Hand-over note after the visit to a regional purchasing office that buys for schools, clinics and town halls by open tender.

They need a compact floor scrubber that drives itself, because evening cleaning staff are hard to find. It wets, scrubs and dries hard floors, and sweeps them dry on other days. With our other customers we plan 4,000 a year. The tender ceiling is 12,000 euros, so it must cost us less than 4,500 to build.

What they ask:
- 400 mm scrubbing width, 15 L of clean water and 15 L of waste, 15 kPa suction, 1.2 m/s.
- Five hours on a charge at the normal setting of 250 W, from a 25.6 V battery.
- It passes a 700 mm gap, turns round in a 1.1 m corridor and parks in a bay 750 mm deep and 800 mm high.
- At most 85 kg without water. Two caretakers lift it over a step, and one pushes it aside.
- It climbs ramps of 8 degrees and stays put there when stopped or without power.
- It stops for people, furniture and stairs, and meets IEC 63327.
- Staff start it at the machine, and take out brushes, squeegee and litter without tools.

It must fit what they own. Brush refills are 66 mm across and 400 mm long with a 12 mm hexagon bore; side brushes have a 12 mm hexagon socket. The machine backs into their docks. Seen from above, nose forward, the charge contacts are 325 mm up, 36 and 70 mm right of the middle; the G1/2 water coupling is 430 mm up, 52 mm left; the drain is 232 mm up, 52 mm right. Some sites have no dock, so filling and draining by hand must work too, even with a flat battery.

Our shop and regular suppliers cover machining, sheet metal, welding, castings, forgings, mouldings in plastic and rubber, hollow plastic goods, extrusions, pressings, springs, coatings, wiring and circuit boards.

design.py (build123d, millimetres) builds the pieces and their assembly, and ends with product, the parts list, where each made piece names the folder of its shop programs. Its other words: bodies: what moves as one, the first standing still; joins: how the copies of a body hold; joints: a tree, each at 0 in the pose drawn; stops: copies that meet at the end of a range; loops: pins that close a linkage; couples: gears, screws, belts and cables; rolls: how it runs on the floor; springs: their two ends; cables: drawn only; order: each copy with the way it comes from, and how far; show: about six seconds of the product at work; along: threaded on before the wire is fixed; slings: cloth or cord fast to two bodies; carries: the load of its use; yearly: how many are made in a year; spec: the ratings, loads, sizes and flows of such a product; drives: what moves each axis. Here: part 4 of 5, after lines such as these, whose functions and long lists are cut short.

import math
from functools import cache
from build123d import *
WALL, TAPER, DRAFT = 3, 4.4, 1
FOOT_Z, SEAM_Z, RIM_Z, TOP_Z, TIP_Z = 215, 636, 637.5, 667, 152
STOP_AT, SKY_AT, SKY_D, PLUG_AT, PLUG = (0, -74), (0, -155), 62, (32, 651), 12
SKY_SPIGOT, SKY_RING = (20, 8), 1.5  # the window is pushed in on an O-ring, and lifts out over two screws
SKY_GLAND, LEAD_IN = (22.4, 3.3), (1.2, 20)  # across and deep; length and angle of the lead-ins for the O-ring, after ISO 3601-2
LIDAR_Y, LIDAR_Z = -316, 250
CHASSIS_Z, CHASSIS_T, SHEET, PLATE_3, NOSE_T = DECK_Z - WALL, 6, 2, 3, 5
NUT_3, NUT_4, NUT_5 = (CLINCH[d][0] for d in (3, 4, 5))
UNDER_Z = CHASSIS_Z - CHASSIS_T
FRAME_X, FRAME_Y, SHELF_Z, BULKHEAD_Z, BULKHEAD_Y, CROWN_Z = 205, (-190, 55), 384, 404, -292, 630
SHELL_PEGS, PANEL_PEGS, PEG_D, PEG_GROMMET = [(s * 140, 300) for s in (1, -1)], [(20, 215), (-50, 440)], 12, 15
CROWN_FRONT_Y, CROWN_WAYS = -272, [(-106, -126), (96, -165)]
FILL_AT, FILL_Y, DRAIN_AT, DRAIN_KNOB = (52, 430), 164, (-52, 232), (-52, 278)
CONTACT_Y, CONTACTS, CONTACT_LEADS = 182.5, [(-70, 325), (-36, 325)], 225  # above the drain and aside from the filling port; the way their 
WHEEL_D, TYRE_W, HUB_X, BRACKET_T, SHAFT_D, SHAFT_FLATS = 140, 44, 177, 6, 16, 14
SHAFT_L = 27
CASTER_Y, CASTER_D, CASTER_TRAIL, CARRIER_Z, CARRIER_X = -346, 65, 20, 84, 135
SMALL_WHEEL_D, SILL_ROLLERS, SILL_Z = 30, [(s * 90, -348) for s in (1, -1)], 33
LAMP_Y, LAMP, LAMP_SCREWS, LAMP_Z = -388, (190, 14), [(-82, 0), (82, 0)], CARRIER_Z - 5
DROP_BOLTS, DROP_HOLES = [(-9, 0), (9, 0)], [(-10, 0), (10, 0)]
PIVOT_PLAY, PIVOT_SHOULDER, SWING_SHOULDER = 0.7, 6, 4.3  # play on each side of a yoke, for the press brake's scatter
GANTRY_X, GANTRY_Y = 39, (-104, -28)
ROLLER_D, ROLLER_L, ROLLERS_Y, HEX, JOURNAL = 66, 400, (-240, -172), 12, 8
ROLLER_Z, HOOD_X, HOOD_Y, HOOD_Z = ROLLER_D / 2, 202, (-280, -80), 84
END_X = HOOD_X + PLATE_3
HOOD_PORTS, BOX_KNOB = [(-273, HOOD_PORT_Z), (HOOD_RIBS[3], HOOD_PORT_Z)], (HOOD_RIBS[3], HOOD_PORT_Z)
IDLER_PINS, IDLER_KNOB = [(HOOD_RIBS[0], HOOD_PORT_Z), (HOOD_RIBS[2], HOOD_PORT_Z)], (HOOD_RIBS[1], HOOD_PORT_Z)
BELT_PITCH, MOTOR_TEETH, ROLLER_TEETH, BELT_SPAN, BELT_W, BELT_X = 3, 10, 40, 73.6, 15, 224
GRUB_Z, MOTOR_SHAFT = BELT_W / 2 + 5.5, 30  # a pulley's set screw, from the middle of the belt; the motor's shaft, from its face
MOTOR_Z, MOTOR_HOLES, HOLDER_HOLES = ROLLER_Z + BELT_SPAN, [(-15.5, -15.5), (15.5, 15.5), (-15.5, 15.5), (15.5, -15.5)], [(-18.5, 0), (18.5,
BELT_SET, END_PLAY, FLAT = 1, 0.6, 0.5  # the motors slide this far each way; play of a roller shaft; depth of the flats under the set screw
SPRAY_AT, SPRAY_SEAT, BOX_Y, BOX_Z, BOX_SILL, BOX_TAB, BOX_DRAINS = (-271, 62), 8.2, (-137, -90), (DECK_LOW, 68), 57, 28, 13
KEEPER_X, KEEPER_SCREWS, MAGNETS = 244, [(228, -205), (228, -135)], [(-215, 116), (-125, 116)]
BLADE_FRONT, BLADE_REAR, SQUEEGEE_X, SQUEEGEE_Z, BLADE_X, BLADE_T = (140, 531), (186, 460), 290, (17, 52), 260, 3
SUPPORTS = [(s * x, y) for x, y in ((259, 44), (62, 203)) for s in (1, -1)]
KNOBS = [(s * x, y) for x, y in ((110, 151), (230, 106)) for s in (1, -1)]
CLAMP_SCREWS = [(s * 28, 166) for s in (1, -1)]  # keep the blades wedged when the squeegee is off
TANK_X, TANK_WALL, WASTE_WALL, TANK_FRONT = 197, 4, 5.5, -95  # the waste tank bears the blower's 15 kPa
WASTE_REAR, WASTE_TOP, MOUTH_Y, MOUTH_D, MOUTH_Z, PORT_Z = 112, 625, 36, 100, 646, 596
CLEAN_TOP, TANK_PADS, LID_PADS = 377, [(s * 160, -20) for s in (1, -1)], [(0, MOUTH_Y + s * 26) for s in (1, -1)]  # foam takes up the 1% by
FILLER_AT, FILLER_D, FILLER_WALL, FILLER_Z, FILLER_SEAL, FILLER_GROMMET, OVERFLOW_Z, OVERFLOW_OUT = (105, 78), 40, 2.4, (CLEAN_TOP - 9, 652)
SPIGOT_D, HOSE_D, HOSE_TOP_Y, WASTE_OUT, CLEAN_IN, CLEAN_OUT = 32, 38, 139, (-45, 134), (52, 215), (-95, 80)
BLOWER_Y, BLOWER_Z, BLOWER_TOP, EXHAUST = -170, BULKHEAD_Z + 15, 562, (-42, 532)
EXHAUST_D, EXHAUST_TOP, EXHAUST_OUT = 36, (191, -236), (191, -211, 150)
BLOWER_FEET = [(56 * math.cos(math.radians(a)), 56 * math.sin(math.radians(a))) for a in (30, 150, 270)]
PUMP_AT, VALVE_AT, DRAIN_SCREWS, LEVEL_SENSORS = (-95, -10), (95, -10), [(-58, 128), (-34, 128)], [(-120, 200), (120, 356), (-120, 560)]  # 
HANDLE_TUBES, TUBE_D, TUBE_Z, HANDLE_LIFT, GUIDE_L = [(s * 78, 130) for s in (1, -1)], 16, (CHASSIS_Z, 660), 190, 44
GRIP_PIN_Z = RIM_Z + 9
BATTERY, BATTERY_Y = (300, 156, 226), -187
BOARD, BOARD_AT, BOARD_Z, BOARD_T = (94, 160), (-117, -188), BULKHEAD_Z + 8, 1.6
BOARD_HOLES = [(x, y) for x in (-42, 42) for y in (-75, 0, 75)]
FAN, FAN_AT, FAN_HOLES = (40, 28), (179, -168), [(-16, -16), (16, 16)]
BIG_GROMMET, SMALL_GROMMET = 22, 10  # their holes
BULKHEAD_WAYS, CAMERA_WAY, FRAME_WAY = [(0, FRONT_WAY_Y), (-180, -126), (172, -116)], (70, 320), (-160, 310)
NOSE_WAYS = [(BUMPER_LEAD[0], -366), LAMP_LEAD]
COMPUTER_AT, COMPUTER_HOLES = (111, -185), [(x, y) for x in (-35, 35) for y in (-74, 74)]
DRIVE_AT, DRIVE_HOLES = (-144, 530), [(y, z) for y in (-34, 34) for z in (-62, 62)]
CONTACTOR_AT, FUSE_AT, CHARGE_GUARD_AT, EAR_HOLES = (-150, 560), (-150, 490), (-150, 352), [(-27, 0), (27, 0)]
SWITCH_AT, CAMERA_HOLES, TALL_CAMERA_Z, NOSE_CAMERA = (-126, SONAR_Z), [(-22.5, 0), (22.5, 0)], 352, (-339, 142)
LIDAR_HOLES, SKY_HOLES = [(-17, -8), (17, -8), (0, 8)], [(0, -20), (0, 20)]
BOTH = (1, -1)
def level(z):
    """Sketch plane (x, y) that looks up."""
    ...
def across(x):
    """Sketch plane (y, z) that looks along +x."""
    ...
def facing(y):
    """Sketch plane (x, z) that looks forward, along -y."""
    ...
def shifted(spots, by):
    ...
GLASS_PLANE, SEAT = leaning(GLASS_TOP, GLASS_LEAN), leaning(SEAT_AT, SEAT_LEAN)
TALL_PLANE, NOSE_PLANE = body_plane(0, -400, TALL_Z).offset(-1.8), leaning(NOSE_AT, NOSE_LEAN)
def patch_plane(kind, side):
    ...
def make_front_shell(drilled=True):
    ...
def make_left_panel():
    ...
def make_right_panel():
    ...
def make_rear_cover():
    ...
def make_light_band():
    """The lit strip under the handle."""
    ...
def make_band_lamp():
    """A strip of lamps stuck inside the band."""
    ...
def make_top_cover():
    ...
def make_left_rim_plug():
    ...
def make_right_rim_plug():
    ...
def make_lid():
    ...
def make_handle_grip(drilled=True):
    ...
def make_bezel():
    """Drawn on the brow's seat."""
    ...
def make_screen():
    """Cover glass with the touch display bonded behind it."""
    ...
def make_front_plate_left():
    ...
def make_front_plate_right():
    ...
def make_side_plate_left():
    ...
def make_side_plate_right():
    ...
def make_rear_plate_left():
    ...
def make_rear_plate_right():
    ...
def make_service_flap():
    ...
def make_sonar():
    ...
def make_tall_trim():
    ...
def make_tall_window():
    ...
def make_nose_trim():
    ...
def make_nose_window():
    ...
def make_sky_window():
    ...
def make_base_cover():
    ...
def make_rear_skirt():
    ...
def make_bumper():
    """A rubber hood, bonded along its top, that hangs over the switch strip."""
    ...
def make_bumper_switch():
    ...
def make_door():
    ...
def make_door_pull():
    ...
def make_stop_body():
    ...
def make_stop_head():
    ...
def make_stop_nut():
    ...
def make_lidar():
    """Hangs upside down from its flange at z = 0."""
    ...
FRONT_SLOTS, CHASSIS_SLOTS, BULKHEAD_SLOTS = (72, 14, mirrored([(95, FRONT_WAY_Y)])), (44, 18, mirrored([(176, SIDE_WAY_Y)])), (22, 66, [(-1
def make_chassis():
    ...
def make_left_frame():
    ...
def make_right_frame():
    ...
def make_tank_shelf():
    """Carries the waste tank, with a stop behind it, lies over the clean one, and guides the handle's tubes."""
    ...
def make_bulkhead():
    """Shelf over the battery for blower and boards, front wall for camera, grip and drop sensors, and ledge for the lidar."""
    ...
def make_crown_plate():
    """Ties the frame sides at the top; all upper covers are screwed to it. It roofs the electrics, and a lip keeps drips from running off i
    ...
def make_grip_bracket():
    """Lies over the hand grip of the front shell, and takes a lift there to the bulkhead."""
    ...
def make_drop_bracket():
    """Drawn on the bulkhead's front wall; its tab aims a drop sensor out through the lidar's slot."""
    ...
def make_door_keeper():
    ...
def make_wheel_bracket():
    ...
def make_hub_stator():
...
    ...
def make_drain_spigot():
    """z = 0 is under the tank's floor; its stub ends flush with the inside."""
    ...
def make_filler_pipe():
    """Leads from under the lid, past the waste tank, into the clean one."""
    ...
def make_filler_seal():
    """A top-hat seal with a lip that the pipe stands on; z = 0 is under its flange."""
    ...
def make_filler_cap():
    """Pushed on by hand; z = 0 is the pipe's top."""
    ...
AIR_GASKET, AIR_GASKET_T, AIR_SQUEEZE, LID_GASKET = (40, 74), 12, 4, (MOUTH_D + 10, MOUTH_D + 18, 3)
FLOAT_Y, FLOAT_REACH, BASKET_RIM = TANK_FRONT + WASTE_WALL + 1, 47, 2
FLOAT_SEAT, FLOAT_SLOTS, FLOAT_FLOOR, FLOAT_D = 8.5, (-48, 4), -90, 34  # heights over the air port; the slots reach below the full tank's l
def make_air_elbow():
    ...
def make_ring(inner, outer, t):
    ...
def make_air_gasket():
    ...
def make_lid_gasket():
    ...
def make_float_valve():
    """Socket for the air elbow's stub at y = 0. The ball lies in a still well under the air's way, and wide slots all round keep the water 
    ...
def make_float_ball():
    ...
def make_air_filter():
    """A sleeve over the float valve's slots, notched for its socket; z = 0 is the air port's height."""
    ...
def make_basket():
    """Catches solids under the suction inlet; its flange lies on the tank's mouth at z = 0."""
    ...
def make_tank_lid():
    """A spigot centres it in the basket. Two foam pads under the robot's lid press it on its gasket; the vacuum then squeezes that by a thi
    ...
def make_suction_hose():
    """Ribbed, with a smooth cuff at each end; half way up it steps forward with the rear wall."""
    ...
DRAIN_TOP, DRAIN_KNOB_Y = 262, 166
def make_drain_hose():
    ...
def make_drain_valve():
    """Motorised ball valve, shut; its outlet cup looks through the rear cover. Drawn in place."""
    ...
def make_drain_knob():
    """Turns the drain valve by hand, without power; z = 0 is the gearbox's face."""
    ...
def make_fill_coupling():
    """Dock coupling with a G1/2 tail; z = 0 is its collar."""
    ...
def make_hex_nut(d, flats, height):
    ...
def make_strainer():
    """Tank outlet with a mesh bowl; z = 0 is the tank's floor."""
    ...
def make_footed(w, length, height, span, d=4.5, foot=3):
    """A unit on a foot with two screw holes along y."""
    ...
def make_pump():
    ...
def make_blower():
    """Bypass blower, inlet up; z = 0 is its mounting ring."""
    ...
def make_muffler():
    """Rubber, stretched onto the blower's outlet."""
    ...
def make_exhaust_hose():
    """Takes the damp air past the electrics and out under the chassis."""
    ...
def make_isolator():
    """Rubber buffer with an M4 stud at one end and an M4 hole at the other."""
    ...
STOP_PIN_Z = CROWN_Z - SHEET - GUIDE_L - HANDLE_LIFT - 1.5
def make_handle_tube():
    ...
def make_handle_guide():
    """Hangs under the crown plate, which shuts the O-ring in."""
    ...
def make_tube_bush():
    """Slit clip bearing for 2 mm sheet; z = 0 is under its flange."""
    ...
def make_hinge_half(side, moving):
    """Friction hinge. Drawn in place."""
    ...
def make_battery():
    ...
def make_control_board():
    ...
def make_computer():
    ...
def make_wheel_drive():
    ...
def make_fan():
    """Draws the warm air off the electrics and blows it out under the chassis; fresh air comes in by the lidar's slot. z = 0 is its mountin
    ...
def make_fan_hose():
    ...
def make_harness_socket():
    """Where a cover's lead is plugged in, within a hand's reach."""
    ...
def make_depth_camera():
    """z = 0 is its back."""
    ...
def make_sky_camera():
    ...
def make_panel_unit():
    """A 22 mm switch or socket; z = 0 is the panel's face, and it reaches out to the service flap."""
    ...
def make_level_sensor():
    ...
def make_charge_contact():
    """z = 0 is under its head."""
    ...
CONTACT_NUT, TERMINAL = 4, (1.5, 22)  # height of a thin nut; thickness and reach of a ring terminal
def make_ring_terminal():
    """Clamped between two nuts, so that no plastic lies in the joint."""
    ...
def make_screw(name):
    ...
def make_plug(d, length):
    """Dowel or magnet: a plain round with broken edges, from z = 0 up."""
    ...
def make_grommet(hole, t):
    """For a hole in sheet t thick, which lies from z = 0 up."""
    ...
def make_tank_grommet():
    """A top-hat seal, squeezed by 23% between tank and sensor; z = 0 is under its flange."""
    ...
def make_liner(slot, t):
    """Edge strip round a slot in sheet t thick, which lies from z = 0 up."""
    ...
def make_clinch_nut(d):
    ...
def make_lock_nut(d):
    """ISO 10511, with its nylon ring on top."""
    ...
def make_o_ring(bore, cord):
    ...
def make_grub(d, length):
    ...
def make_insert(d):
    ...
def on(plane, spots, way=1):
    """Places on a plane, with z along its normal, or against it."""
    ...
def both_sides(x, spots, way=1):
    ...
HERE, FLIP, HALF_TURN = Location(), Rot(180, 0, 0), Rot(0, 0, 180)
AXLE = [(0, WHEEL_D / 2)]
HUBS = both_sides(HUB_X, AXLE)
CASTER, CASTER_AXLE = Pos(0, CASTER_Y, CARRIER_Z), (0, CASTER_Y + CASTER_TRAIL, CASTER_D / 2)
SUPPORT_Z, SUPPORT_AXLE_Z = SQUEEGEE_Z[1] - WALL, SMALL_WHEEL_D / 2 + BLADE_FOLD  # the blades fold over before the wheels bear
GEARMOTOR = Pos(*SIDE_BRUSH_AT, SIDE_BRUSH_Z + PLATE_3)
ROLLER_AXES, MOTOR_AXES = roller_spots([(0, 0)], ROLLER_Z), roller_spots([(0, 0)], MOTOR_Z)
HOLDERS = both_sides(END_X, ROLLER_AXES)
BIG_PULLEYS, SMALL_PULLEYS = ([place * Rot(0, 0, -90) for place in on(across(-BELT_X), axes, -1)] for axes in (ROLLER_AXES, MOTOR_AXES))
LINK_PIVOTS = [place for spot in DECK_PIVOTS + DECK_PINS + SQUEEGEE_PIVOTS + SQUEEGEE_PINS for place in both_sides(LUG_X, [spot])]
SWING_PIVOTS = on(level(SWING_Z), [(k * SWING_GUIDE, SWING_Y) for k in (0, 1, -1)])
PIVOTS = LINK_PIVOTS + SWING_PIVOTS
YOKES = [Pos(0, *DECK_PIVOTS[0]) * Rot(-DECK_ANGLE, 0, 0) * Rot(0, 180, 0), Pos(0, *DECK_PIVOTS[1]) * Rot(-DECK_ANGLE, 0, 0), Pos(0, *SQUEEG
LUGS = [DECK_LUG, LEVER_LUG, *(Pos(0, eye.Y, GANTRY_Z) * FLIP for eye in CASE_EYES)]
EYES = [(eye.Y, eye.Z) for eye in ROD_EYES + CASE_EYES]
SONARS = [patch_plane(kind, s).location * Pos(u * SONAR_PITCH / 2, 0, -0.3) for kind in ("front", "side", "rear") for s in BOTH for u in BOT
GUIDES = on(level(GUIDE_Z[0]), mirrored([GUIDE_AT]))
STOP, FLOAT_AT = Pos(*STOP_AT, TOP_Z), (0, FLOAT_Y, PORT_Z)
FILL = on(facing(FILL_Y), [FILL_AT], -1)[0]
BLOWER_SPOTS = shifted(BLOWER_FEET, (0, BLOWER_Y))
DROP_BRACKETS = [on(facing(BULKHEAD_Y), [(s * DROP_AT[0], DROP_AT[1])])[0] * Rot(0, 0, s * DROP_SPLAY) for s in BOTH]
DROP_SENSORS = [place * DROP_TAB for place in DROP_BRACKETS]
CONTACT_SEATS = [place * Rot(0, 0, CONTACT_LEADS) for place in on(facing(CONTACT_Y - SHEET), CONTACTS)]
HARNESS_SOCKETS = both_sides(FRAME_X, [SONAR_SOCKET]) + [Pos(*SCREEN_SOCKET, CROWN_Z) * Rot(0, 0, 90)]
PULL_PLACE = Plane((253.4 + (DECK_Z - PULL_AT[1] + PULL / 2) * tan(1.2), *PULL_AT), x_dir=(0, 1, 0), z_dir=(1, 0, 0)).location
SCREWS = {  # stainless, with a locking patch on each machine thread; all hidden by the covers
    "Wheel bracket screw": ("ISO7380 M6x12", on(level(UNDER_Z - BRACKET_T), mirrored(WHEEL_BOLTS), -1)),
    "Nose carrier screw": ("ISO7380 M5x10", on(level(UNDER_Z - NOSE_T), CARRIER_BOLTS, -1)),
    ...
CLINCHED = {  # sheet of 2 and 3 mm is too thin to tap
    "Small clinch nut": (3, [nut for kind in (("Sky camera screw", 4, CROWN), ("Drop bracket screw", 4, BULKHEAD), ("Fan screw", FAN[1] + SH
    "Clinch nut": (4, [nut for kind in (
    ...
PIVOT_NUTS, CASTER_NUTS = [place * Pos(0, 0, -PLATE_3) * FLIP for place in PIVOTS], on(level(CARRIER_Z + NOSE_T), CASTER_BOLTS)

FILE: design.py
def clinch_nuts(name):
    d, nuts = CLINCHED[name]
    return copies(make_clinch_nut(d), [place for _, place in nuts])


def copies(piece, places):
    return [place * piece for place in places]


def screws(name):
    size, places = SCREWS[name]
    return copies(make_screw(size), places)


if __name__ == "__main__":
    assembly = Compound(children=[
        HERE * make_chassis(),  # Chassis-1
        HERE * make_front_shell(),  # Front shell-1
        HERE * make_left_panel(),  # Left panel-1
        HERE * make_right_panel(),  # Right panel-1
        HERE * make_rear_cover(),  # Rear cover-1
        HERE * make_light_band(),  # Light band-1
        HERE * make_band_lamp(),  # Band lamp-1
        HERE * make_top_cover(),  # Top cover-1
        HERE * make_left_rim_plug(),  # Left rim plug-1
        HERE * make_right_rim_plug(),  # Right rim plug-1
        HERE * make_lid(),  # Lid-1
        HERE * make_handle_grip(),  # Handle grip-1
        SEAT.location * make_bezel(),  # Bezel-1
        GLASS_PLANE.location * make_screen(),  # Touchscreen-1
        patch_plane("front", 1).location * make_front_plate_left(),  # Front plate left-1
        patch_plane("front", -1).location * make_front_plate_right(),  # Front plate right-1
        patch_plane("side", 1).location * make_side_plate_left(),  # Side plate left-1
        patch_plane("side", -1).location * make_side_plate_right(),  # Side plate right-1
        patch_plane("rear", 1).location * make_rear_plate_left(),  # Rear plate left-1
        patch_plane("rear", -1).location * make_rear_plate_right(),  # Rear plate right-1
        *copies(make_service_flap(), [patch_plane("flap", s).location for s in BOTH]),  # Service flap
        *copies(make_sonar(), SONARS),  # Ultrasonic sensor
        TALL_PLANE.location * make_tall_trim(),  # Tall trim-1
        TALL_PLANE.location * make_tall_window(),  # Tall window-1
        NOSE_PLANE.location * make_nose_trim(),  # Nose trim-1
        NOSE_PLANE.location * make_nose_window(),  # Nose window-1
        Pos(*SKY_AT, TOP_Z - 1.5) * make_sky_window(),  # Sky window-1
        Pos(*SKY_AT, TOP_Z - 1.5 - SKY_GLAND[1] + SKY_RING / 2) * make_o_ring(SKY_SPIGOT[0] - 0.5, SKY_RING),  # Window ring-1
        HERE * make_base_cover(),  # Base cover-1
        HERE * make_rear_skirt(),  # Rear skirt-1
        HERE * make_bumper(),  # Bumper-1
        HERE * make_bumper_switch(),  # Bumper switch-1
        HERE * make_door(),  # Door-1
        PULL_PLACE * make_door_pull(),  # Door pull-1
        *copies(make_plug(10, 3), on(across(KEEPER_X), MAGNETS)),  # Door magnet
        HERE * make_door_keeper(),  # Door keeper-1
        STOP * make_stop_body(),  # Stop switch-1
        STOP * make_stop_head(),  # Stop button-1
        *copies(make_stop_nut(), [STOP * Pos(0, 0, -WALL), *both_sides(FRAME_X - SHEET, [SWITCH_AT])]),  # Panel nut
        on(across(FRAME_X), [SWITCH_AT])[0] * make_panel_unit(),  # Charge socket-1
        on(across(-FRAME_X), [SWITCH_AT], -1)[0] * make_panel_unit(),  # Main switch-1
        Pos(0, LIDAR_Y, LIDAR_Z) * make_lidar(),  # Lidar-1
        *copies(make_depth_camera(), [on(facing(NOSE_CAMERA[0]), [(0, NOSE_CAMERA[1])])[0], on(facing(BULKHEAD_Y), [(0, TALL_CAMERA_Z)])[0] * Rot(0, 0, 90)]),  # Depth camera
        Pos(*SKY_AT, CROWN_Z) * make_sky_camera(),  # Sky camera-1
        HERE * make_left_frame(),  # Left frame-1
        HERE * make_right_frame(),  # Right frame-1
        HERE * make_tank_shelf(),  # Tank shelf-1
        HERE * make_bulkhead(),  # Bulkhead-1
        HERE * make_crown_plate(),  # Crown plate-1
        *copies(make_wheel_bracket(), [HERE, HALF_TURN]),  # Wheel bracket
        *copies(make_hub_stator(), HUBS),  # Hub stator
        *copies(make_hub_rotor(), HUBS),  # Hub rotor
        *copies(make_tyre(), HUBS),  # Tyre
        *copies(make_lock_nut(SHAFT_D), both_sides(HUB_X - BRACKET_T, AXLE, -1)),  # Hub nut
        HERE * make_nose_carrier(),  # Nose carrier-1
        CASTER * make_caster_plate(),  # Caster plate-1
        *copies(make_lock_nut(6), CASTER_NUTS),  # Caster nut
        CASTER * make_caster_fork(),  # Caster fork-1
        Location(CASTER_AXLE, (0, 90, 0)) * make_caster_wheels(),  # Caster wheels-1

        *copies(make_small_fork(CARRIER_Z - SILL_Z), on(level(CARRIER_Z), SILL_ROLLERS)),  # Sill fork
        *copies(make_small_wheel(), [Location((x, y, SILL_Z), (0, 90, 0)) for x, y in SILL_ROLLERS]),  # Sill roller
        Pos(0, LAMP_Y, LAMP_Z) * FLIP * make_lamp_board(),  # Lamp board-1
        Pos(0, LAMP_Y, LAMP_Z - BOARD_T) * make_diffuser(),  # Diffuser-1
        *copies(make_ring(3, NUT_3, 10), on(level(CARRIER_Z + NOSE_T), shifted(LAMP_SCREWS, (0, LAMP_Y)), -1)),  # Lamp standoff
        *copies(make_drop_bracket(), DROP_BRACKETS),  # Drop bracket
        *copies(make_drop_sensor(), DROP_SENSORS),  # Drop sensor
        HERE * make_grip_bracket(),  # Grip bracket-1
        HERE * make_brush_bracket(),  # Brush bracket-1
        GEARMOTOR * make_gearmotor(),  # Brush gearmotor-1
        GEARMOTOR * make_gearmotor_shaft(),  # Brush shaft-1
        GEARMOTOR * Pos(0, 0, -8) * make_brush_hub(),  # Brush hub-1
        HERE * make_deck_hanger(),  # Deck hanger-1
        HERE * make_deck_saddle(),  # Deck saddle-1
        *copies(make_yoke(), YOKES),  # Yoke
        LEVER_PLACE * make_lift_lever(),  # Lift lever-1
        HERE * make_squeegee_hanger(),  # Squeegee hanger-1
        HERE * make_squeegee_carrier(),  # Squeegee carrier-1
        HERE * make_swing_plate(),  # Swing plate-1
        *copies(make_bush(), [place * Pos(0, 0, PIVOT_PLAY) for place in LINK_PIVOTS] + [place * Pos(0, 0, 0.1) for place in SWING_PIVOTS]),  # Bush
        *copies(make_shoulder_screw(PIVOT_SHOULDER, 11), LINK_PIVOTS),  # Pivot screw
        *copies(make_shoulder_screw(SWING_SHOULDER, 11), SWING_PIVOTS),  # Swing screw
        *copies(make_lock_nut(6), PIVOT_NUTS),  # Pivot nut
        DECK_LUG * make_slotted_lug(),  # Slotted lug-1
        LEVER_LUG * make_long_lug(),  # Long lug-1
        Pos(*SPRING_AT, SPRING_Z[0]) * make_squeegee_spring(),  # Squeegee spring-1
        *copies(make_lug(), LUGS[2:]),  # Lug
        *copies(make_gantry_post(), [HERE, Pos(0, 2 * GANTRY_MID) * HALF_TURN]),  # Gantry post
        HERE * make_gantry_plate(),  # Gantry plate-1
        *copies(make_actuator_case(), [Pos(eye) for eye in CASE_EYES]),  # Actuator case
        *copies(make_actuator_rod(), [Pos(eye) for eye in ROD_EYES]),  # Actuator rod
        *copies(make_clevis_pin(), on(across(-6), EYES, -1)),  # Clevis pin
        *copies(make_clip(), on(across(6.12), EYES)),  # Clip
        HERE * make_hood(),  # Hood-1
        across(-END_X).location * make_drive_plate(),  # Drive plate-1
        across(HOOD_X).location * make_idler_plate(),  # Idler plate-1
        *copies(make_plug(5, 16), on(across(HOOD_X - 10), IDLER_PINS)),  # Idler pin
        *copies(make_bearing_holder(), HOLDERS),  # Bearing holder
        *copies(make_ring(12.6, 22, 7), HOLDERS),  # Bearing outer
        *copies(make_ring(JOURNAL, 12.5, 7), HOLDERS),  # Bearing inner
        *copies(make_roller_shaft(), on(across(0), ROLLER_AXES)),  # Roller shaft
        *copies(make_o_ring(GROOVE_D, 1.5), on(across(GROOVE_AT), ROLLER_AXES)),  # Journal ring
        on(across(0), ROLLER_AXES)[0] * make_roller(8),  # Sweep roller-1
        on(across(0), ROLLER_AXES)[1] * make_roller(16),  # Scrub roller-1
        *copies(make_roller_motor(), on(across(-HOOD_X), MOTOR_AXES, -1)),  # Roller motor
        *copies(make_motor_rotor(), on(across(-HOOD_X), MOTOR_AXES, -1)),  # Motor rotor
        *copies(make_pulley(ROLLER_TEETH, JOURNAL, 18, GRUB_Z, 4, False), BIG_PULLEYS),  # Roller pulley
        *copies(make_pulley(MOTOR_TEETH, 5, 14, -GRUB_Z, 3, True), SMALL_PULLEYS),  # Motor pulley
        *copies(make_grub(4, 5), [place * Location((JOURNAL / 2 - FLAT + 5, 0, GRUB_Z), (0, 90, 0)) for place in BIG_PULLEYS]),  # Roller grub
        *copies(make_grub(3, 4), [place * Location((6.5 - FLAT, 0, -GRUB_Z), (0, 90, 0)) for place in SMALL_PULLEYS]),  # Motor grub
        *copies(make_belt(), on(across(-BELT_X), ROLLER_AXES)),  # Belt
        Plane((-END_X, sum(ROLLERS_Y), 0), x_dir=(0, -1, 0), z_dir=(-1, 0, 0)).location * make_belt_guard(),  # Belt guard-1
        HERE * make_debris_box(),  # Debris box-1
        on(across(0), [SPRAY_AT])[0] * Rot(0, 0, 90) * make_spray_bar(),  # Spray bar-1
        on(across(-END_X), [SPRAY_AT])[0] * make_spray_plug(),  # Spray plug-1
        on(across(END_X), [SPRAY_AT])[0] * Rot(0, 0, 90) * make_push_elbow(8, 10, 6),  # Spray elbow-1
        HERE * make_squeegee_body(),  # Squeegee body-1
        HERE * make_blade_clamp(),  # Blade clamp-1
        Pos(0, BLADE_FRONT[0] - BLADE_FRONT[1]) * make_front_blade(),  # Front blade-1
        Pos(0, BLADE_REAR[0] - BLADE_REAR[1]) * make_rear_blade(),  # Rear blade-1
        *copies(make_insert(5), on(level(CLAMP_Z[1]), KNOBS + CLAMP_SCREWS)),  # Knob insert
        *copies(make_insert(6), GUIDES),  # Guide insert
        *copies(make_knob(36, 14), on(level(SWING_Z), KNOBS[:2])),  # Squeegee knob
        *copies(make_knob(26, 12), on(level(SQUEEGEE_Z[1]), KNOBS[2:]) + on(across(END_X), [IDLER_KNOB]) + on(across(HOOD_X + SHEET), [BOX_KNOB])),  # Small knob
        *copies(make_guide_roller(), [place * Pos(0, 0, 8) for place in GUIDES]),  # Guide roller
        *copies(make_shoulder_screw(16, 8), GUIDES),  # Guide axle
        *copies(make_small_fork(SUPPORT_Z - SUPPORT_AXLE_Z), on(level(SUPPORT_Z), SUPPORTS)),  # Support fork
        *copies(make_small_wheel(), [Location((x, y, SUPPORT_AXLE_Z), (0, 90, 0)) for x, y in SUPPORTS]),  # Support wheel
        HERE * make_clean_tank(),  # Clean tank-1
        HERE * make_waste_tank(),  # Waste tank-1
        Pos(0, WASTE_REAR, PORT_Z) * HALF_TURN * make_elbow(36, HOSE_TOP_Y - WASTE_REAR, 42, SPIGOT_D, 25),  # Suction elbow-1
        Pos(*WASTE_OUT, SHELF_Z) * make_drain_spigot(),  # Drain spigot-1
        Pos(CLEAN_IN[0], WASTE_REAR, CLEAN_IN[1]) * FLIP * make_barb_elbow(),  # Fill elbow-1
        Pos(*FILLER_AT, FILLER_Z[0]) * make_filler_pipe(),  # Filler pipe-1
        Pos(*FILLER_AT, CLEAN_TOP) * make_filler_seal(),  # Filler seal-1
        Pos(*FILLER_AT, CROWN_Z - SHEET) * make_grommet(FILLER_GROMMET, SHEET),  # Filler grommet-1
        Pos(*FILLER_AT, FILLER_Z[1]) * make_filler_cap(),  # Filler cap-1
        Pos(FILLER_AT[0], FILLER_AT[1] + FILLER_D / 2, OVERFLOW_Z) * HALF_TURN * make_barb_elbow(),  # Overflow elbow-1
        *copies(make_plug(40, 6), on(level(SHELF_Z - SHEET), TANK_PADS, -1)),  # Tank pad
        *copies(make_plug(30, 14), on(level(TOP_Z - WALL), LID_PADS, -1)),  # Lid pad
        Pos(0, TANK_FRONT, PORT_Z) * make_air_elbow(),  # Air elbow-1
        Pos(0, BLOWER_Y, BLOWER_TOP) * make_air_gasket(),  # Air gasket-1
        Pos(FLOAT_AT) * make_float_valve(),  # Float cage-1
        Pos(FLOAT_AT) * Pos(0, FLOAT_REACH, FLOAT_FLOOR + FLOAT_D / 2) * make_float_ball(),  # Float ball-1
        Pos(FLOAT_AT) * Pos(0, FLOAT_REACH) * make_air_filter(),  # Air filter-1
        Pos(0, MOUTH_Y, MOUTH_Z) * make_basket(),  # Basket-1
        Pos(0, MOUTH_Y, MOUTH_Z + BASKET_RIM - LID_GASKET[2]) * make_lid_gasket(),  # Lid gasket-1
        Pos(0, MOUTH_Y, MOUTH_Z + BASKET_RIM) * make_tank_lid(),  # Tank lid-1
        HERE * make_suction_hose(),  # Suction hose-1
        Pos(*WASTE_OUT, DRAIN_TOP + 1) * make_drain_hose(),  # Drain hose-1
        HERE * make_drain_valve(),  # Drain valve-1
        on(facing(DRAIN_KNOB_Y), [DRAIN_KNOB], -1)[0] * make_drain_knob(),  # Drain knob-1
        FILL * make_fill_coupling(),  # Fill coupling-1
        FILL * Pos(0, 0, -SHEET - 6) * make_hex_nut(21, 26, 6),  # Fill nut-1
        FILL * Pos(0, 0, -11) * FLIP * Rot(0, 0, -90) * make_push_elbow(12, 7, 12),  # Coupling elbow-1
        Pos(*CLEAN_OUT, CHASSIS_Z) * make_strainer(),  # Strainer-1
        Pos(*PUMP_AT, UNDER_Z) * FLIP * make_pump(),  # Pump-1
        Pos(*VALVE_AT, UNDER_Z) * FLIP * make_footed(28, 40, 46, 56),  # Feed valve-1
        *copies(make_tank_grommet(), on(facing(TANK_FRONT), LEVEL_SENSORS)),  # Tank grommet
        *copies(make_level_sensor(), on(facing(TANK_FRONT - 2), LEVEL_SENSORS)),  # Level sensor
        Pos(0, BLOWER_Y, BLOWER_Z) * make_blower(),  # Blower-1
        on(across(66), [(BLOWER_Y + EXHAUST[0], EXHAUST[1])])[0] * make_muffler(),  # Muffler-1
        HERE * make_exhaust_hose(),  # Exhaust hose-1
        *copies(make_isolator(), on(level(BLOWER_Z), BLOWER_SPOTS, -1)),  # Isolator
        *copies(make_handle_tube(), on(level(TUBE_Z[0]), HANDLE_TUBES)),  # Handle tube
        *copies(make_handle_guide(), on(level(CROWN_Z - SHEET), HANDLE_TUBES)),  # Handle guide
        *copies(make_tube_bush(), on(level(SHELF_Z), HANDLE_TUBES)),  # Tube bush
        *copies(make_o_ring(15.7, 2), on(level(CROWN_Z - SHEET - 1.3), HANDLE_TUBES)),  # Friction ring
        *copies(make_plug(3, 22), [on(facing(y + 11), [(x, z)])[0] for z in (GRIP_PIN_Z, STOP_PIN_Z) for x, y in HANDLE_TUBES]),  # Handle pin
        HERE * make_hinge_half(1, False),  # Left hinge bracket-1
        HERE * make_hinge_half(1, True),  # Left hinge leaf-1
        HERE * make_hinge_half(-1, False),  # Right hinge bracket-1
        HERE * make_hinge_half(-1, True),  # Right hinge leaf-1
        Pos(0, BATTERY_Y, CHASSIS_Z) * make_battery(),  # Battery-1
        Pos(*BOARD_AT, BOARD_Z) * make_control_board(),  # Control board-1
        *copies(make_ring(3, NUT_3, 10), on(level(BULKHEAD_Z - SHEET), shifted(BOARD_HOLES, BOARD_AT))),  # Board standoff
        Pos(*COMPUTER_AT, BULKHEAD_Z) * make_computer(),  # Computer-1
        on(across(FRAME_X - SHEET), [DRIVE_AT], -1)[0] * make_wheel_drive(),  # Wheel drive-1
        on(across(SHEET - FRAME_X), [CONTACTOR_AT])[0] * Rot(0, 0, 90) * make_footed(44, 40, 44, 54),  # Contactor-1
        on(across(SHEET - FRAME_X), [FUSE_AT])[0] * Rot(0, 0, 90) * make_footed(26, 42, 24, 54),  # Fuse holder-1
        *copies(make_charge_contact(), on(facing(CONTACT_Y), CONTACTS, -1)),  # Charge contact
        *copies(make_hex_nut(8, 13, CONTACT_NUT), [seat * Pos(0, 0, z) for z in (0, CONTACT_NUT + TERMINAL[0]) for seat in CONTACT_SEATS]),  # Contact nut
        *copies(make_ring_terminal(), [seat * Pos(0, 0, CONTACT_NUT) for seat in CONTACT_SEATS]),  # Ring terminal
        on(across(-FRAME_X), [CHARGE_GUARD_AT], -1)[0] * Rot(0, 0, 90) * make_footed(40, 42, 24, 54),  # Charge guard-1
        *copies(make_harness_socket(), HARNESS_SOCKETS),  # Harness socket
        Pos(*FAN_AT, BULKHEAD_Z) * make_fan(),  # Fan-1
        Pos(*FAN_AT, EXHAUST_OUT[2]) * make_fan_hose(),  # Fan hose-1
        *copies(make_grommet(BIG_GROMMET, SHEET), on(level(BULKHEAD_Z - SHEET), BULKHEAD_WAYS) + on(facing(BULKHEAD_Y), [CAMERA_WAY], -1) + on(across(-FRAME_X), [FRAME_WAY]) + on(level(CROWN_Z - SHEET), CROWN_WAYS)),  # Big grommet
        *copies(make_grommet(SMALL_GROMMET, NOSE_T), on(level(CARRIER_Z), NOSE_WAYS)),  # Nose grommet
        *copies(make_grommet(SMALL_GROMMET, PLATE_3), on(across(-GANTRY_X), POST_WAYS, -1)),  # Post grommet
        *copies(make_grommet(PEG_GROMMET, SHEET), on(facing(BULKHEAD_Y + SHEET), SHELL_PEGS) + both_sides(FRAME_X - SHEET, PANEL_PEGS)),  # Peg grommet
        *copies(make_liner(FRONT_SLOTS, CHASSIS_T), on(level(UNDER_Z), FRONT_SLOTS[2])),  # Chassis front liner
        *copies(make_liner(CHASSIS_SLOTS, CHASSIS_T), on(level(UNDER_Z), CHASSIS_SLOTS[2])),  # Chassis side liner
        *copies(make_liner(FRONT_SLOTS, SHEET), on(level(BULKHEAD_Z - SHEET), FRONT_SLOTS[2])),  # Bulkhead front liner
        *copies(make_liner(BULKHEAD_SLOTS, SHEET), on(level(BULKHEAD_Z - SHEET), BULKHEAD_SLOTS[2])),  # Bulkhead side liner
        *clinch_nuts("Small clinch nut"),  # Small clinch nut
        *clinch_nuts("Clinch nut"),  # Clinch nut
        *clinch_nuts("Large clinch nut"),  # Large clinch nut
        *screws("Wheel bracket screw"),  # Wheel bracket screw
        *screws("Nose carrier screw"),  # Nose carrier screw
        *screws("Caster screw"),  # Caster screw
        *screws("Sill roller screw"),  # Sill roller screw
        *screws("Lamp screw"),  # Lamp screw
        *screws("Drop sensor screw"),  # Drop sensor screw
        *screws("Drop bracket screw"),  # Drop bracket screw
        *screws("Grip screw"),  # Grip screw
        *screws("Fan screw"),  # Fan screw
        *screws("Charge guard screw"),  # Charge guard screw
        *screws("Brush bracket screw"),  # Brush bracket screw
        *screws("Gearmotor screw"),  # Gearmotor screw
        *screws("Hub screw"),  # Hub screw
        *screws("Nose camera screw"),  # Nose camera screw
        *screws("Base screw"),  # Base screw
        *screws("Keeper screw"),  # Keeper screw
        *screws("Pump screw"),  # Pump screw
        *screws("Drain valve screw"),  # Drain valve screw
        *screws("Deck hanger screw"),  # Deck hanger screw
        *screws("Squeegee hanger screw"),  # Squeegee hanger screw
        *screws("Post screw"),  # Post screw
        *screws("Gantry screw"),  # Gantry screw
        *screws("Lug screw"),  # Lug screw
        *screws("Saddle screw"),  # Saddle screw
        *screws("Drive plate screw"),  # Drive plate screw
        *screws("Motor screw"),  # Motor screw
        *screws("Holder screw"),  # Holder screw
        *screws("Guard screw"),  # Guard screw
        *screws("Support screw"),  # Support screw
        *screws("Clamp screw"),  # Clamp screw
        *screws("Battery screw"),  # Battery screw
        *screws("Frame screw"),  # Frame screw
        *screws("Shelf screw"),  # Shelf screw
        *screws("Bulkhead screw"),  # Bulkhead screw
        *screws("Crown screw"),  # Crown screw
        *screws("Isolator screw"),  # Isolator screw
        *screws("Board screw"),  # Board screw
        *screws("Computer screw"),  # Computer screw
        *screws("Wheel drive screw"),  # Wheel drive screw
        *screws("Contactor screw"),  # Contactor screw
        *screws("Lidar screw"),  # Lidar screw
        *screws("Tall camera screw"),  # Tall camera screw
        *screws("Sky camera screw"),  # Sky camera screw
        *screws("Guide screw"),  # Guide screw
        *screws("Bezel screw"),  # Bezel screw
        *screws("Hinge screw"),  # Hinge screw
        *screws("Shell screw"),  # Shell screw
        *screws("Band screw"),  # Band screw
        *screws("Top screw"),  # Top screw
        *screws("Rear cover screw"),  # Rear cover screw
    ])


# ======================================================================================== Product
def some(name, *numbers):
    return [f"{name}-{k}" for k in numbers]


def every(name, count=None):
    return some(name, *range(1, (count or len(SCREWS[name][1])) + 1))


def made(name, material, finish):
    return {name: {"folder": name.lower().replace(" ", "_"), "material": material, "finish": finish}}


def bought(name, what, finish, material, grams, threads=()):
    return {name: {"bought": what, "finish": finish, "material": material, "grams": grams, **({"threads": list(threads)} if threads else {})}}


PITCH = {3: 0.5, 4: 0.7, 5: 0.8, 6: 1, 8: 1.25, 16: 1.5, 21: 1.814, 22: 1}


def thread(d, z0, z1, spots=((0, 0),), male=False):
    return [{"male": male, "d": d, "pitch": PITCH[d], "from": [u, v, z0], "to": [u, v, z1]} for u, v in spots]


def cross_thread(d, r0, r1, z):
    return [{"male": False, "d": d, "pitch": PITCH[d], "from": [r1, 0, z], "to": [r0, 0, z]}]


UP, DOWN, LEFT, RIGHT, FRONT, REAR = (0, 0, 1), (0, 0, -1), (1, 0, 0), (-1, 0, 0), (0, -1, 0), (0, 1, 0)


def put(names, way=None, travel=30, **how):
    names = [names] if isinstance(names, str) else names
    return {"put": [n if n[0] == "@" or n[-1].isdigit() else f"{n}-1" for n in names], **({"from": list(way), "travel": travel} if way else {}), **how}


def group(name, steps, way, travel=60):
    return [{"group": name, "steps": steps}, put("@" + name, way, travel) if travel else put("@" + name, path=way)]


def along_axes(name, places, numbers, travel, way=1):
    """Steps that bring copies in along their own z axes."""
    ways = {}
    for k in numbers or range(1, len(places) + 1):
        ways.setdefault(tuple(round(way * v, 4) + 0.0 for v in Plane(places[k - 1]).z_dir), []).append(f"{name}-{k}")
    return [put(names, axis, travel) for axis, names in ways.items()]


def fasten(name, *numbers):
    size, places = SCREWS[name]
    return along_axes(name, places, numbers, float(size.split("x")[1]) + 1)


def pivots(*numbers):
    return along_axes("Pivot screw", PIVOTS, numbers, 19) + along_axes("Pivot nut", PIVOT_NUTS, numbers, 9)


def clinched(sheet):
    """The sheet, and the nuts that are pressed into it before anything else."""
    steps = [put(sheet)]
    for name, (_, nuts) in CLINCHED.items():
        numbers = [k for k, (host, _) in enumerate(nuts, 1) if host == steps[0]["put"][0]]
        steps += along_axes(name, [place for _, place in nuts], numbers, 3) if numbers else []
    return steps


def bushed(name, yoke, *numbers):
    return {"group": name, "steps": [put(yoke), *along_axes("Bush", PIVOTS, numbers, 5, -1)]}


def sensor_plate(name, kind, side, first):
    way = tuple(patch_plane(kind, side).z_dir)
    return [put(name, way, 12), put(some("Ultrasonic sensor", first, first + 1), way, 22)]


def bearing(k):
    way = LEFT if k < 3 else RIGHT
    steps = [put(f"Bearing holder-{k}"), put([f"Bearing outer-{k}", f"Bearing inner-{k}"], tuple(-v for v in way), 8)]
    return [*group(f"bearing {k}", steps, way, 35), *fasten("Holder screw", 2 * k - 1, 2 * k)]


def drop_sensor(k):
    return group(f"drop sensor {k}", [put(f"Drop bracket-{k}"), *along_axes("Drop sensor", DROP_SENSORS, [k], 20), *fasten("Drop sensor screw", 2 * k - 1, 2 * k)], FRONT)


def actuator(k):
    return [put([f"Actuator case-{k}", f"Actuator rod-{k}"], UP), put(f"Clevis pin-{k}", RIGHT, 16), put(f"Clip-{k}", FRONT, 10)]


def hub_wheel(k, out):
    steps = [put(f"Wheel bracket-{k}"), put([f"{n}-{k}" for n in ("Hub stator", "Hub rotor", "Tyre")], out, 30), put(f"Hub nut-{k}", tuple(-v for v in out), 23)]
    return group(f"hub wheel {k}", steps, DOWN, 150)


def hinge(name, parent, child, at, axis, **more):
    return {"name": name, "type": "hinge", "on": parent, "moves": child, "at": list(at), "axis": list(axis), **more}


GREY, DARK, BLACK, ZINC, STEEL, MILD = "#4d535b plastic", "#33373d plastic", "black plastic", "zinc steel", "stainless steel 304", "mild steel S235"
HUB_MOTOR = "hub motor 5.5 in 24 V 150 W with 1024-line encoder, 6 N m spring-applied brake and solid tyre"
TWIN_CASTER, STOP_UNIT = "twin-wheel swivel caster 65 mm", "emergency stop switch 22 mm, 2 NC contacts 24 V 3 A"
BRUSH_MOTOR, ROLLER_MOTOR = "geared DC motor 37 mm 24 V 15 W 30:1 with sealed output", "brushless motor 42 mm 24 V 100 W 3000 rpm with built-in driver"
ACTUATOR, FLOAT = "linear actuator 24 V 12 W 300 N 10 mm/s, stroke 50, self-locking, with adjustable end switches", "float shut-off valve 36 mm with ball in a stilling well"
DRAIN_VALVE = "motorised ball valve DN20 24 V 5 W with dock outlet and a hand knob on a friction clutch"
PLATES = ["Front plate left", "Front plate right", "Side plate left", "Side plate right", "Rear plate left", "Rear plate right"]
SHEET_PIECES = ["Chassis", "Left frame", "Right frame", "Tank shelf", "Bulkhead", "Crown plate", "Door keeper", "Wheel bracket", "Nose carrier", "Brush bracket", "Gantry post", "Gantry plate", "Grip bracket", "Drop bracket"]
WET_PIECES = ["Deck hanger", "Deck saddle", "Yoke", "Lift lever", "Squeegee hanger", "Squeegee carrier", "Swing plate", "Lug", "Slotted lug", "Long lug", "Squeegee spring", "Drive plate", "Idler plate"]

PIECES = [
    *(made(n, "ABS", GREY) for n in ["Front shell", "Left panel", "Right panel", "Rear cover", "Base cover", "Rear skirt", "Door", "Door pull", *PLATES]),
    *(made(n, "PC-ABS", GREY) for n in ["Top cover", "Lid", "Handle grip", "Bezel", "Left rim plug", "Right rim plug"]),
    *(made(n, "ABS", "chrome") for n in ["Tall trim", "Nose trim"]),
    *(made(n, "PC", "#14171c plastic") for n in ["Tall window", "Nose window", "Sky window"]),  # clear to infrared
    *(made(n, MILD, "black paint") for n in SHEET_PIECES),
    *(made(n, STEEL, "stainless steel") for n in WET_PIECES),
    made("Light band", "PC", "#9cc4ee plastic"), made("Diffuser", "PC", "#5a6cff plastic"), made("Tank lid", "PC", "clear"), made("Bumper", "rubber EPDM", "#555b63 plastic"),
    made("Service flap", "TPU", GREY), made("Brush hub", "zinc", "nickel"), made("Handle guide", "acetal (POM)", BLACK), made("Guide roller", "TPU", "#9aa0a8 plastic"),
    made("Hood", "aluminium 6063-T6", "aluminium"), made("Handle tube", "aluminium 6063-T6", "aluminium"), made("Roller shaft", "stainless steel 303", "stainless steel"),
    made("Bearing holder", "PA6-GF30", BLACK), made("Belt guard", "ABS", BLACK), made("Debris box", "PP", DARK), made("Basket", "PP", DARK), made("Spray bar", STEEL, "stainless steel"),
    made("Squeegee body", "PA6-GF30", DARK), made("Blade clamp", "PA6-GF30", BLACK), made("Front blade", "rubber NR", "#b8b2a0 plastic"), made("Rear blade", "rubber NR", "#8e2a38 plastic"),
    made("Clean tank", "HDPE", "#dfe8ee plastic"), made("Waste tank", "HDPE", "#8d9399 plastic"), made("Filler pipe", "HDPE", BLACK),
    made("Air gasket", "foam", "black rubber"), made("Lid gasket", "foam", "black rubber"), made("Charge contact", "copper", "nickel"),
    made("Control board", "FR4", "green"), made("Lamp board", "FR4", "white"),
    bought("Touchscreen", "touch display 10.1 in 12 V 6 W with bonded cover glass", "#0b0b0d plastic", "glass", 520),
    bought("Ultrasonic sensor", "ultrasonic transducer 21 mm 5 V, sealed, with rubber sleeve", "#1c1d20 plastic", "ABS", 9),
    bought("Bumper switch", "safety tape switch 16 mm 24 V with 8k2 end resistor", "black rubber", "rubber", 35),
    bought("Stop switch", STOP_UNIT, "#d9b512 plastic", "PA6", 28, thread(22, 0, -14, male=True)), bought("Stop button", STOP_UNIT, "#c8232c plastic", "PA6", 7),
    bought("Panel nut", "panel nut M22x1", BLACK, "PA6", 2, thread(22, 0, -6)),
    bought("Main switch", "battery switch 22 mm 48 V 60 A", BLACK, "PA6", 60, thread(22, 0, -14, male=True)),
    bought("Charge socket", "keyed charging socket 22 mm 30 V 20 A", BLACK, "PA6", 40, thread(22, 0, -14, male=True)),
    bought("Lidar", "2D lidar 270 degrees 25 m, 12 V 3 W", "#1c1d20 plastic", "PC", 190, thread(3, 0, -7, LIDAR_HOLES)),
    bought("Depth camera", "RGB-D camera 90 x 25, USB 5 V 2 W", BLACK, "aluminium 6061-T6", 75, thread(3, 0, 7, CAMERA_HOLES)),
    bought("Sky camera", "fisheye camera module, USB 5 V 1 W", BLACK, "ABS", 25),
    bought("Drop sensor", "infrared time-of-flight drop sensor 5 V, range 1 m", BLACK, "ABS", 8, thread(3, 0, 7, DROP_HOLES)),
    bought("Level sensor", "optical level sensor 5 V, 12 mm", BLACK, "ABS", 8), bought("Tank grommet", "top-hat tank grommet for a 12 mm stem in a 16 mm hole", "black rubber", "rubber EPDM", 2),
    bought("Band lamp", "self-adhesive LED strip 12 V 2 W, 6 mm wide", "white plastic", "PC", 4),
    bought("Hub stator", HUB_MOTOR, "steel", "steel C45", 1750, thread(16, 0, -SHAFT_L, male=True)), bought("Hub rotor", HUB_MOTOR, "aluminium", "aluminium A380", 1300), bought("Tyre", HUB_MOTOR, "black rubber", "rubber", 150),
    bought("Caster plate", TWIN_CASTER, ZINC, MILD, 170), bought("Caster fork", TWIN_CASTER, BLACK, "PA6-GF30", 60), bought("Caster wheels", TWIN_CASTER, "#26282c plastic", "PA6", 150),
    bought("Sill fork", "rigid castor 30 mm, 66 high", BLACK, "PA6-GF30", 14, thread(4, 0, -8, small_castor_holes((0, 0)))), bought("Sill roller", "rigid castor 30 mm, 66 high", "#26282c plastic", "PA6", 10),
    bought("Support fork", "rigid castor 30 mm, 47 high", DARK, "PA6-GF30", 10, thread(4, 0, -8, small_castor_holes((0, 0)))), bought("Support wheel", "rigid castor 30 mm, 47 high", "#6d6e66 plastic", "PA6", 10),
    bought("Brush gearmotor", BRUSH_MOTOR, "steel", "steel DC01", 210, thread(3, 0, 7, GEARMOTOR_HOLES)), bought("Brush shaft", BRUSH_MOTOR, "steel", "steel C45", 10, thread(3, -22, -14)),
    bought("Roller motor", ROLLER_MOTOR, "blackened steel", "steel DC01", 620, thread(3, 0, -7, MOTOR_HOLES)), bought("Motor rotor", ROLLER_MOTOR, "steel", "steel C45", 170),
    bought("Actuator case", ACTUATOR, "aluminium", "aluminium 6063-T6", 420), bought("Actuator rod", ACTUATOR, "stainless steel", STEEL, 110),
    bought("Clevis pin", "clevis pin 6 x 15 with groove, hardened", ZINC, "steel C45", 4),
    bought("Bush", "flanged plain bearing 8 x 10 x 4", "#d8cf9a plastic", "acetal (POM)", 0.3),
    *(bought(f"{name} screw", f"shoulder screw 8 x {shoulder}, M6 x 11", "stainless steel", STEEL, 8, thread(6, 0, -11, male=True)) for name, shoulder in (("Pivot", PIVOT_SHOULDER), ("Swing", SWING_SHOULDER))),

    bought("Guide axle", "shoulder screw 8 x 16, M6", "stainless steel", STEEL, 12, thread(6, 0, -8, male=True)),
    bought("Sweep roller", "sweeping roller refill 66 x 400, nylon bristles, 12 mm hexagon bore", "#2b2b2e plastic", "PP", 380),
    bought("Scrub roller", "scrubbing roller refill 66 x 400, nylon bristles, 12 mm hexagon bore", "#d5d2c8 plastic", "PP", 440),
    bought("Roller pulley", "timing pulley HTD 3M 40 teeth for a 15 mm belt, bore 8", "aluminium", "aluminium 6061-T6", 48, cross_thread(4, 4, 9, GRUB_Z)),
    bought("Motor pulley", "timing pulley HTD 3M 10 teeth for a 15 mm belt, flanged, bore 5", "aluminium", "aluminium 6061-T6", 5, cross_thread(3, 2.5, 7, -GRUB_Z)),
    bought("Belt", "timing belt HTD 225-3M-15", "black rubber", "rubber CR", 8),
    bought("Spray plug", "rubber bung for a 6 mm bore", "black rubber", "rubber EPDM", 0.4), bought("Spray elbow", "push-fit elbow 8 to 6 mm", BLACK, "acetal (POM)", 5), bought("Coupling elbow", "push-fit elbow 12 mm", BLACK, "acetal (POM)", 8),
    bought("Squeegee knob", "star knob 36 with stud M5x14", DARK, "PA6", 18, thread(5, 0, -14, male=True)),
    bought("Small knob", "star knob 26 with stud M5x12", BLACK, "PA6", 9, thread(5, 0, -12, male=True)),
    bought("Suction elbow", "weld-in tank elbow 36 mm with 32 mm spigot", DARK, "HDPE", 25), bought("Drain spigot", "weld-in tank spigot 25 mm", DARK, "HDPE", 5),
    *(bought(f"{name} elbow", "weld-in tank elbow 16 mm with 10 mm barb", DARK, "HDPE", 6) for name in ("Fill", "Overflow")),
    bought("Filler seal", "top-hat tank seal for a 40 mm pipe in a 48 mm hole", "black rubber", "rubber EPDM", 11), bought("Filler cap", "push-on cap for a 40 mm pipe", "#2a62b8 plastic", "rubber EPDM", 9),
    bought("Tank pad", "self-adhesive foam pad 40 x 6", "black rubber", "foam", 1), bought("Lid pad", "self-adhesive foam pad 30 x 14", "black rubber", "foam", 1.4),
    bought("Air elbow", "weld-in tank elbow 36 mm with flange", DARK, "HDPE", 45), bought("Float cage", FLOAT, "white plastic", "PP", 45), bought("Float ball", FLOAT, "#e07a1e plastic", "PP", 6),
    bought("Air filter", "open-cell foam filter sleeve 42 x 54 x 68, 20 ppi, notched", "#3c3f44 plastic", "foam", 2),
    bought("Suction hose", "ribbed suction hose with stretch cuffs for 32 mm spigots", "black rubber", "TPU", 150), bought("Drain hose", "push-on drain hose for 25 mm spigots", "black rubber", "rubber EPDM", 40),
    bought("Drain valve", DRAIN_VALVE, BLACK, "PA6-GF30", 380, thread(4, CHASSIS_Z, CHASSIS_Z + 10, DRAIN_SCREWS)), bought("Drain knob", DRAIN_VALVE, DARK, "PA6-GF30", 10),
    bought("Fill coupling", "self-closing dock coupling G1/2", "stainless steel", STEEL, 45, thread(21, 0, -11, male=True)), bought("Fill nut", "back nut G1/2", "white plastic", "PA6", 2, thread(21, 0, 6)),
    bought("Strainer", "weld-in tank outlet with mesh strainer, 8 mm tube", "white plastic", "HDPE", 25),
    bought("Pump", "diaphragm pump 24 V 10 W 0.5 L/min", BLACK, "PP", 280), bought("Feed valve", "solenoid water valve 24 V 5 W, normally shut", BLACK, "PA6", 110),
    bought("Blower", "brushless bypass blower 130 mm 24 V 250 W 15 kPa with built-in driver", "#2a2c30 plastic", "PA6-GF30", 1600, thread(4, 0, 6, BLOWER_FEET)),
    bought("Big grommet", "cable grommet for a 22 mm hole in 2 mm sheet", "black rubber", "rubber EPDM", 1),
    *(bought(f"{name} grommet", f"rubber grommet for a {hole} mm hole in {t} mm sheet", "black rubber", "rubber EPDM", 0.6)
      for name, hole, t in (("Nose", SMALL_GROMMET, NOSE_T), ("Post", SMALL_GROMMET, PLATE_3), ("Peg", PEG_GROMMET, SHEET), ("Filler", FILLER_GROMMET, SHEET))),
    *(bought(f"{name} liner", f"self-adhesive rubber edge strip for {t} mm sheet, cut to length", "black rubber", "rubber EPDM", 1.5)
      for name, t in (("Chassis front", CHASSIS_T), ("Chassis side", CHASSIS_T), ("Bulkhead front", SHEET), ("Bulkhead side", SHEET))),
    bought("Tube bush", "slit clip bearing 16 x 18 for 2 mm sheet", BLACK, "acetal (POM)", 0.6),
    bought("Exhaust hose", "flexible air hose with a stretch cuff for a 32 mm spigot", "black rubber", "TPU", 110),
    bought("Muffler", "foam-lined rubber exhaust silencer 38 to 32 mm", "black rubber", "rubber EPDM", 70),
    bought("Isolator", "rubber buffer 15 x 15, M4 stud and M4 hole", "black rubber", "rubber NR", 7, thread(4, 0, -5, male=True) + thread(4, 15, 8)),
    *(bought(f"{side} hinge {part}", f"friction hinge 1.2 N m, {side.lower()} hand", ZINC, "zinc", 16) for side in ("Left", "Right") for part in ("bracket", "leaf")),
    bought("Battery", "LiFePO4 battery 25.6 V 50 Ah with protection board, thermistor and keyed plug", "#23262b plastic", "ABS", 13000),
    bought("Computer", "fanless navigation computer 12 V 25 W with Wi-Fi, 4G and inertial unit", "aluminium", "aluminium 6063-T6", 750),
    bought("Wheel drive", "two-channel servo drive 24 V 2 x 15 A, CAN, with short-circuit braking and two brake outputs", "blackened steel", "aluminium 6063-T6", 430, thread(4, 0, 8, DRIVE_HOLES)),
    bought("Contactor", "two-pole DC contactor 24 V 2 x 50 A, coil 3 W", BLACK, "PA6-GF30", 190), bought("Fuse holder", "fuse holder with 60 A MIDI fuse and stud terminals", BLACK, "PA6-GF30", 60),
    bought("Charge guard", "dual ideal-diode module 40 V 2 x 30 A, potted, with a 25 A blade fuse in each input", "aluminium", "aluminium 6063-T6", 90),
    bought("Ring terminal", "crimp ring terminal M8 for 6 mm2", "nickel", "copper", 3), bought("Harness socket", "self-adhesive sealed socket block with keyed plugs", BLACK, "PA6", 6),
    bought("Fan", "duct fan 40 x 28, 12 V 3 W, with 32 mm spigot", BLACK, "PBT-GF30", 50), bought("Fan hose", "flexible air hose with a stretch cuff for a 32 mm spigot", "black rubber", "TPU", 60),
    *({n: {"bought": size}} for n, size in {
        "Hub nut": "ISO10511 M16x1.5", "Pivot nut": "ISO7040 M6", "Caster nut": "ISO7040 M6", **{n: f"CLINCH M{d}" for n, (d, _) in CLINCHED.items()},
        "Contact nut": "ISO4035 M8", "Door magnet": "MAGNET 10x3", "Lamp standoff": "STANDOFF M3x10", "Board standoff": "STANDOFF M3x10", "Clip": "DIN6799 5",
        "Bearing outer": "BEARING 608", "Bearing inner": "BEARING 608",  # stainless, with two lip seals; the size alone is named
        "Roller grub": "ISO4026 M4x5", "Motor grub": "ISO4026 M3x4", "Knob insert": "INSERT M5x8", "Guide insert": "INSERT M6x8",
        "Friction ring": "ORING 15.7x2", "Journal ring": "ORING 5.5x1.5", "Window ring": "ORING 19.5x1.5", "Handle pin": "ISO2338 3x22", "Idler pin": "ISO2338 5x16", **{n: size for n, (size, _) in SCREWS.items()}}.items()),
]

BODIES = {
    "frame": ["Chassis-1"],
    "left wheel": ["Hub rotor-1", "Tyre-1"], "right wheel": ["Hub rotor-2", "Tyre-2"], "caster": ["Caster fork-1"], "caster wheel": ["Caster wheels-1"],
    **{f"sill roller {k}": [f"Sill roller-{k}"] for k in (1, 2)},
    "side brush": ["Brush shaft-1", "Brush hub-1", "Hub screw-1"],
    "front yoke": ["Yoke-1", *some("Bush", 1, 2, 5, 6)], "rear yoke": ["Yoke-2", *some("Bush", 3, 4, 7, 8)],
    "deck": [*(f"{n}-1" for n in ("Hood", "Deck saddle", "Slotted lug", "Drive plate", "Idler plate", "Belt guard", "Debris box", "Spray bar", "Spray plug", "Spray elbow")), *some("Lug screw", 1, 2), *some("Pivot screw", 5, 6, 7, 8), *some("Pivot nut", 5, 6, 7, 8),
             *every("Bearing holder", 4), *every("Bearing outer", 4), *every("Roller motor", 2), *every("Belt", 2), *every("Idler pin", 2), *some("Small knob", 3, 4),
             *(c for n in ("Saddle screw", "Drive plate screw", "Motor screw", "Holder screw", "Guard screw") for c in every(n))],
    **{f"{job} roller": [f"{job.title()} roller-1", f"Roller shaft-{k}", f"Roller pulley-{k}", f"Roller grub-{k}", f"Journal ring-{k}", *some("Bearing inner", k, k + 2)] for k, job in ((1, "sweep"), (2, "scrub"))},
    **{f"{job} motor": [f"{n}-{k}" for n in ("Motor rotor", "Motor pulley", "Motor grub")] for k, job in ((1, "sweep"), (2, "scrub"))},
    **{f"{tool} actuator": [f"Actuator case-{k}", f"Clevis pin-{k + 2}", f"Clip-{k + 2}"] for k, tool in ((1, "deck"), (2, "squeegee"))},
    **{f"{tool} rod": [f"Actuator rod-{k}", f"Clevis pin-{k}", f"Clip-{k}"] for k, tool in ((1, "deck"), (2, "squeegee"))},
    "lever": ["Lift lever-1", "Long lug-1", *some("Lug screw", 3, 4), *some("Bush", 9, 10, 13, 14)], "lower yoke": ["Yoke-3", *some("Bush", 11, 12, 15, 16)],
    "carrier": ["Squeegee carrier-1", "Bush-17", *some("Pivot screw", 13, 14, 15, 16), *some("Pivot nut", 13, 14, 15, 16)],
    "squeegee": [*(f"{n}-1" for n in ("Swing plate", "Squeegee body", "Blade clamp", "Front blade", "Rear blade")), *every("Swing screw", 3), *some("Pivot nut", 17, 18, 19), *some("Bush", 18, 19), *some("Small knob", 1, 2),
                 *every("Squeegee knob", 2), *every("Knob insert", 6), *every("Guide insert", 2), *every("Guide axle", 2), *every("Support fork", 4), *every("Support screw"), *every("Clamp screw")],
    **{f"guide roller {k}": [f"Guide roller-{k}"] for k in (1, 2)}, **{f"support wheel {k}": [f"Support wheel-{k}"] for k in range(1, 5)},
    "lid": ["Lid-1", "Left hinge leaf-1", "Right hinge leaf-1", *some("Hinge screw", 5, 6, 7, 8), *every("Lid pad", 2)], "drain knob": ["Drain knob-1"],
    "handle": ["Handle grip-1", *every("Handle tube", 2), *every("Handle pin", 4)],
}

JOINS = [
    *([f"{a}-1", f"{b}-1", "glue"] for a, b in [
        ("Touchscreen", "Bezel"), ("Tall trim", "Front shell"), ("Tall window", "Front shell"), ("Nose trim", "Base cover"), ("Nose window", "Base cover"), ("Bumper", "Base cover"),
        ("Bumper switch", "Base cover"), ("Door pull", "Door"), ("Left rim plug", "Top cover"), ("Right rim plug", "Top cover"), ("Lid gasket", "Tank lid"), ("Air gasket", "Blower"), ("Band lamp", "Light band"),
        ("Bulkhead side liner", "Bulkhead"), ("Spray bar", "Drive plate"),  # retaining compound keeps the jets on the sweep roller
        *zip(PLATES, ["Front shell"] * 4 + ["Left panel", "Right panel"])]),
    *([f"{sheet} {slot} liner-{k}", f"{sheet}-1", "glue"] for sheet, slot in (("Chassis", "front"), ("Chassis", "side"), ("Bulkhead", "front")) for k in (1, 2)),
    *([f"{name} pad-{k}", host, "glue"] for name, host in (("Tank", "Tank shelf-1"), ("Lid", "Lid-1")) for k in (1, 2)),
    *([f"Harness socket-{k}", f"{sheet}-1", "glue"] for k, sheet in enumerate(("Left frame", "Right frame", "Crown plate"), 1)),
    *([f"Ultrasonic sensor-{k + 1}", f"{PLATES[k // 2]}-1", "glue"] for k in range(12)),
    *([f"{fitting}-1", f"{tank} tank-1", "weld"] for fitting, tank in (("Suction elbow", "Waste"), ("Drain spigot", "Waste"), ("Air elbow", "Waste"), ("Fill elbow", "Clean"), ("Strainer", "Clean"))), ["Overflow elbow-1", "Filler pipe-1", "weld"],
    *([f"Service flap-{k}", "Front shell-1", "snap"] for k in (1, 2)),
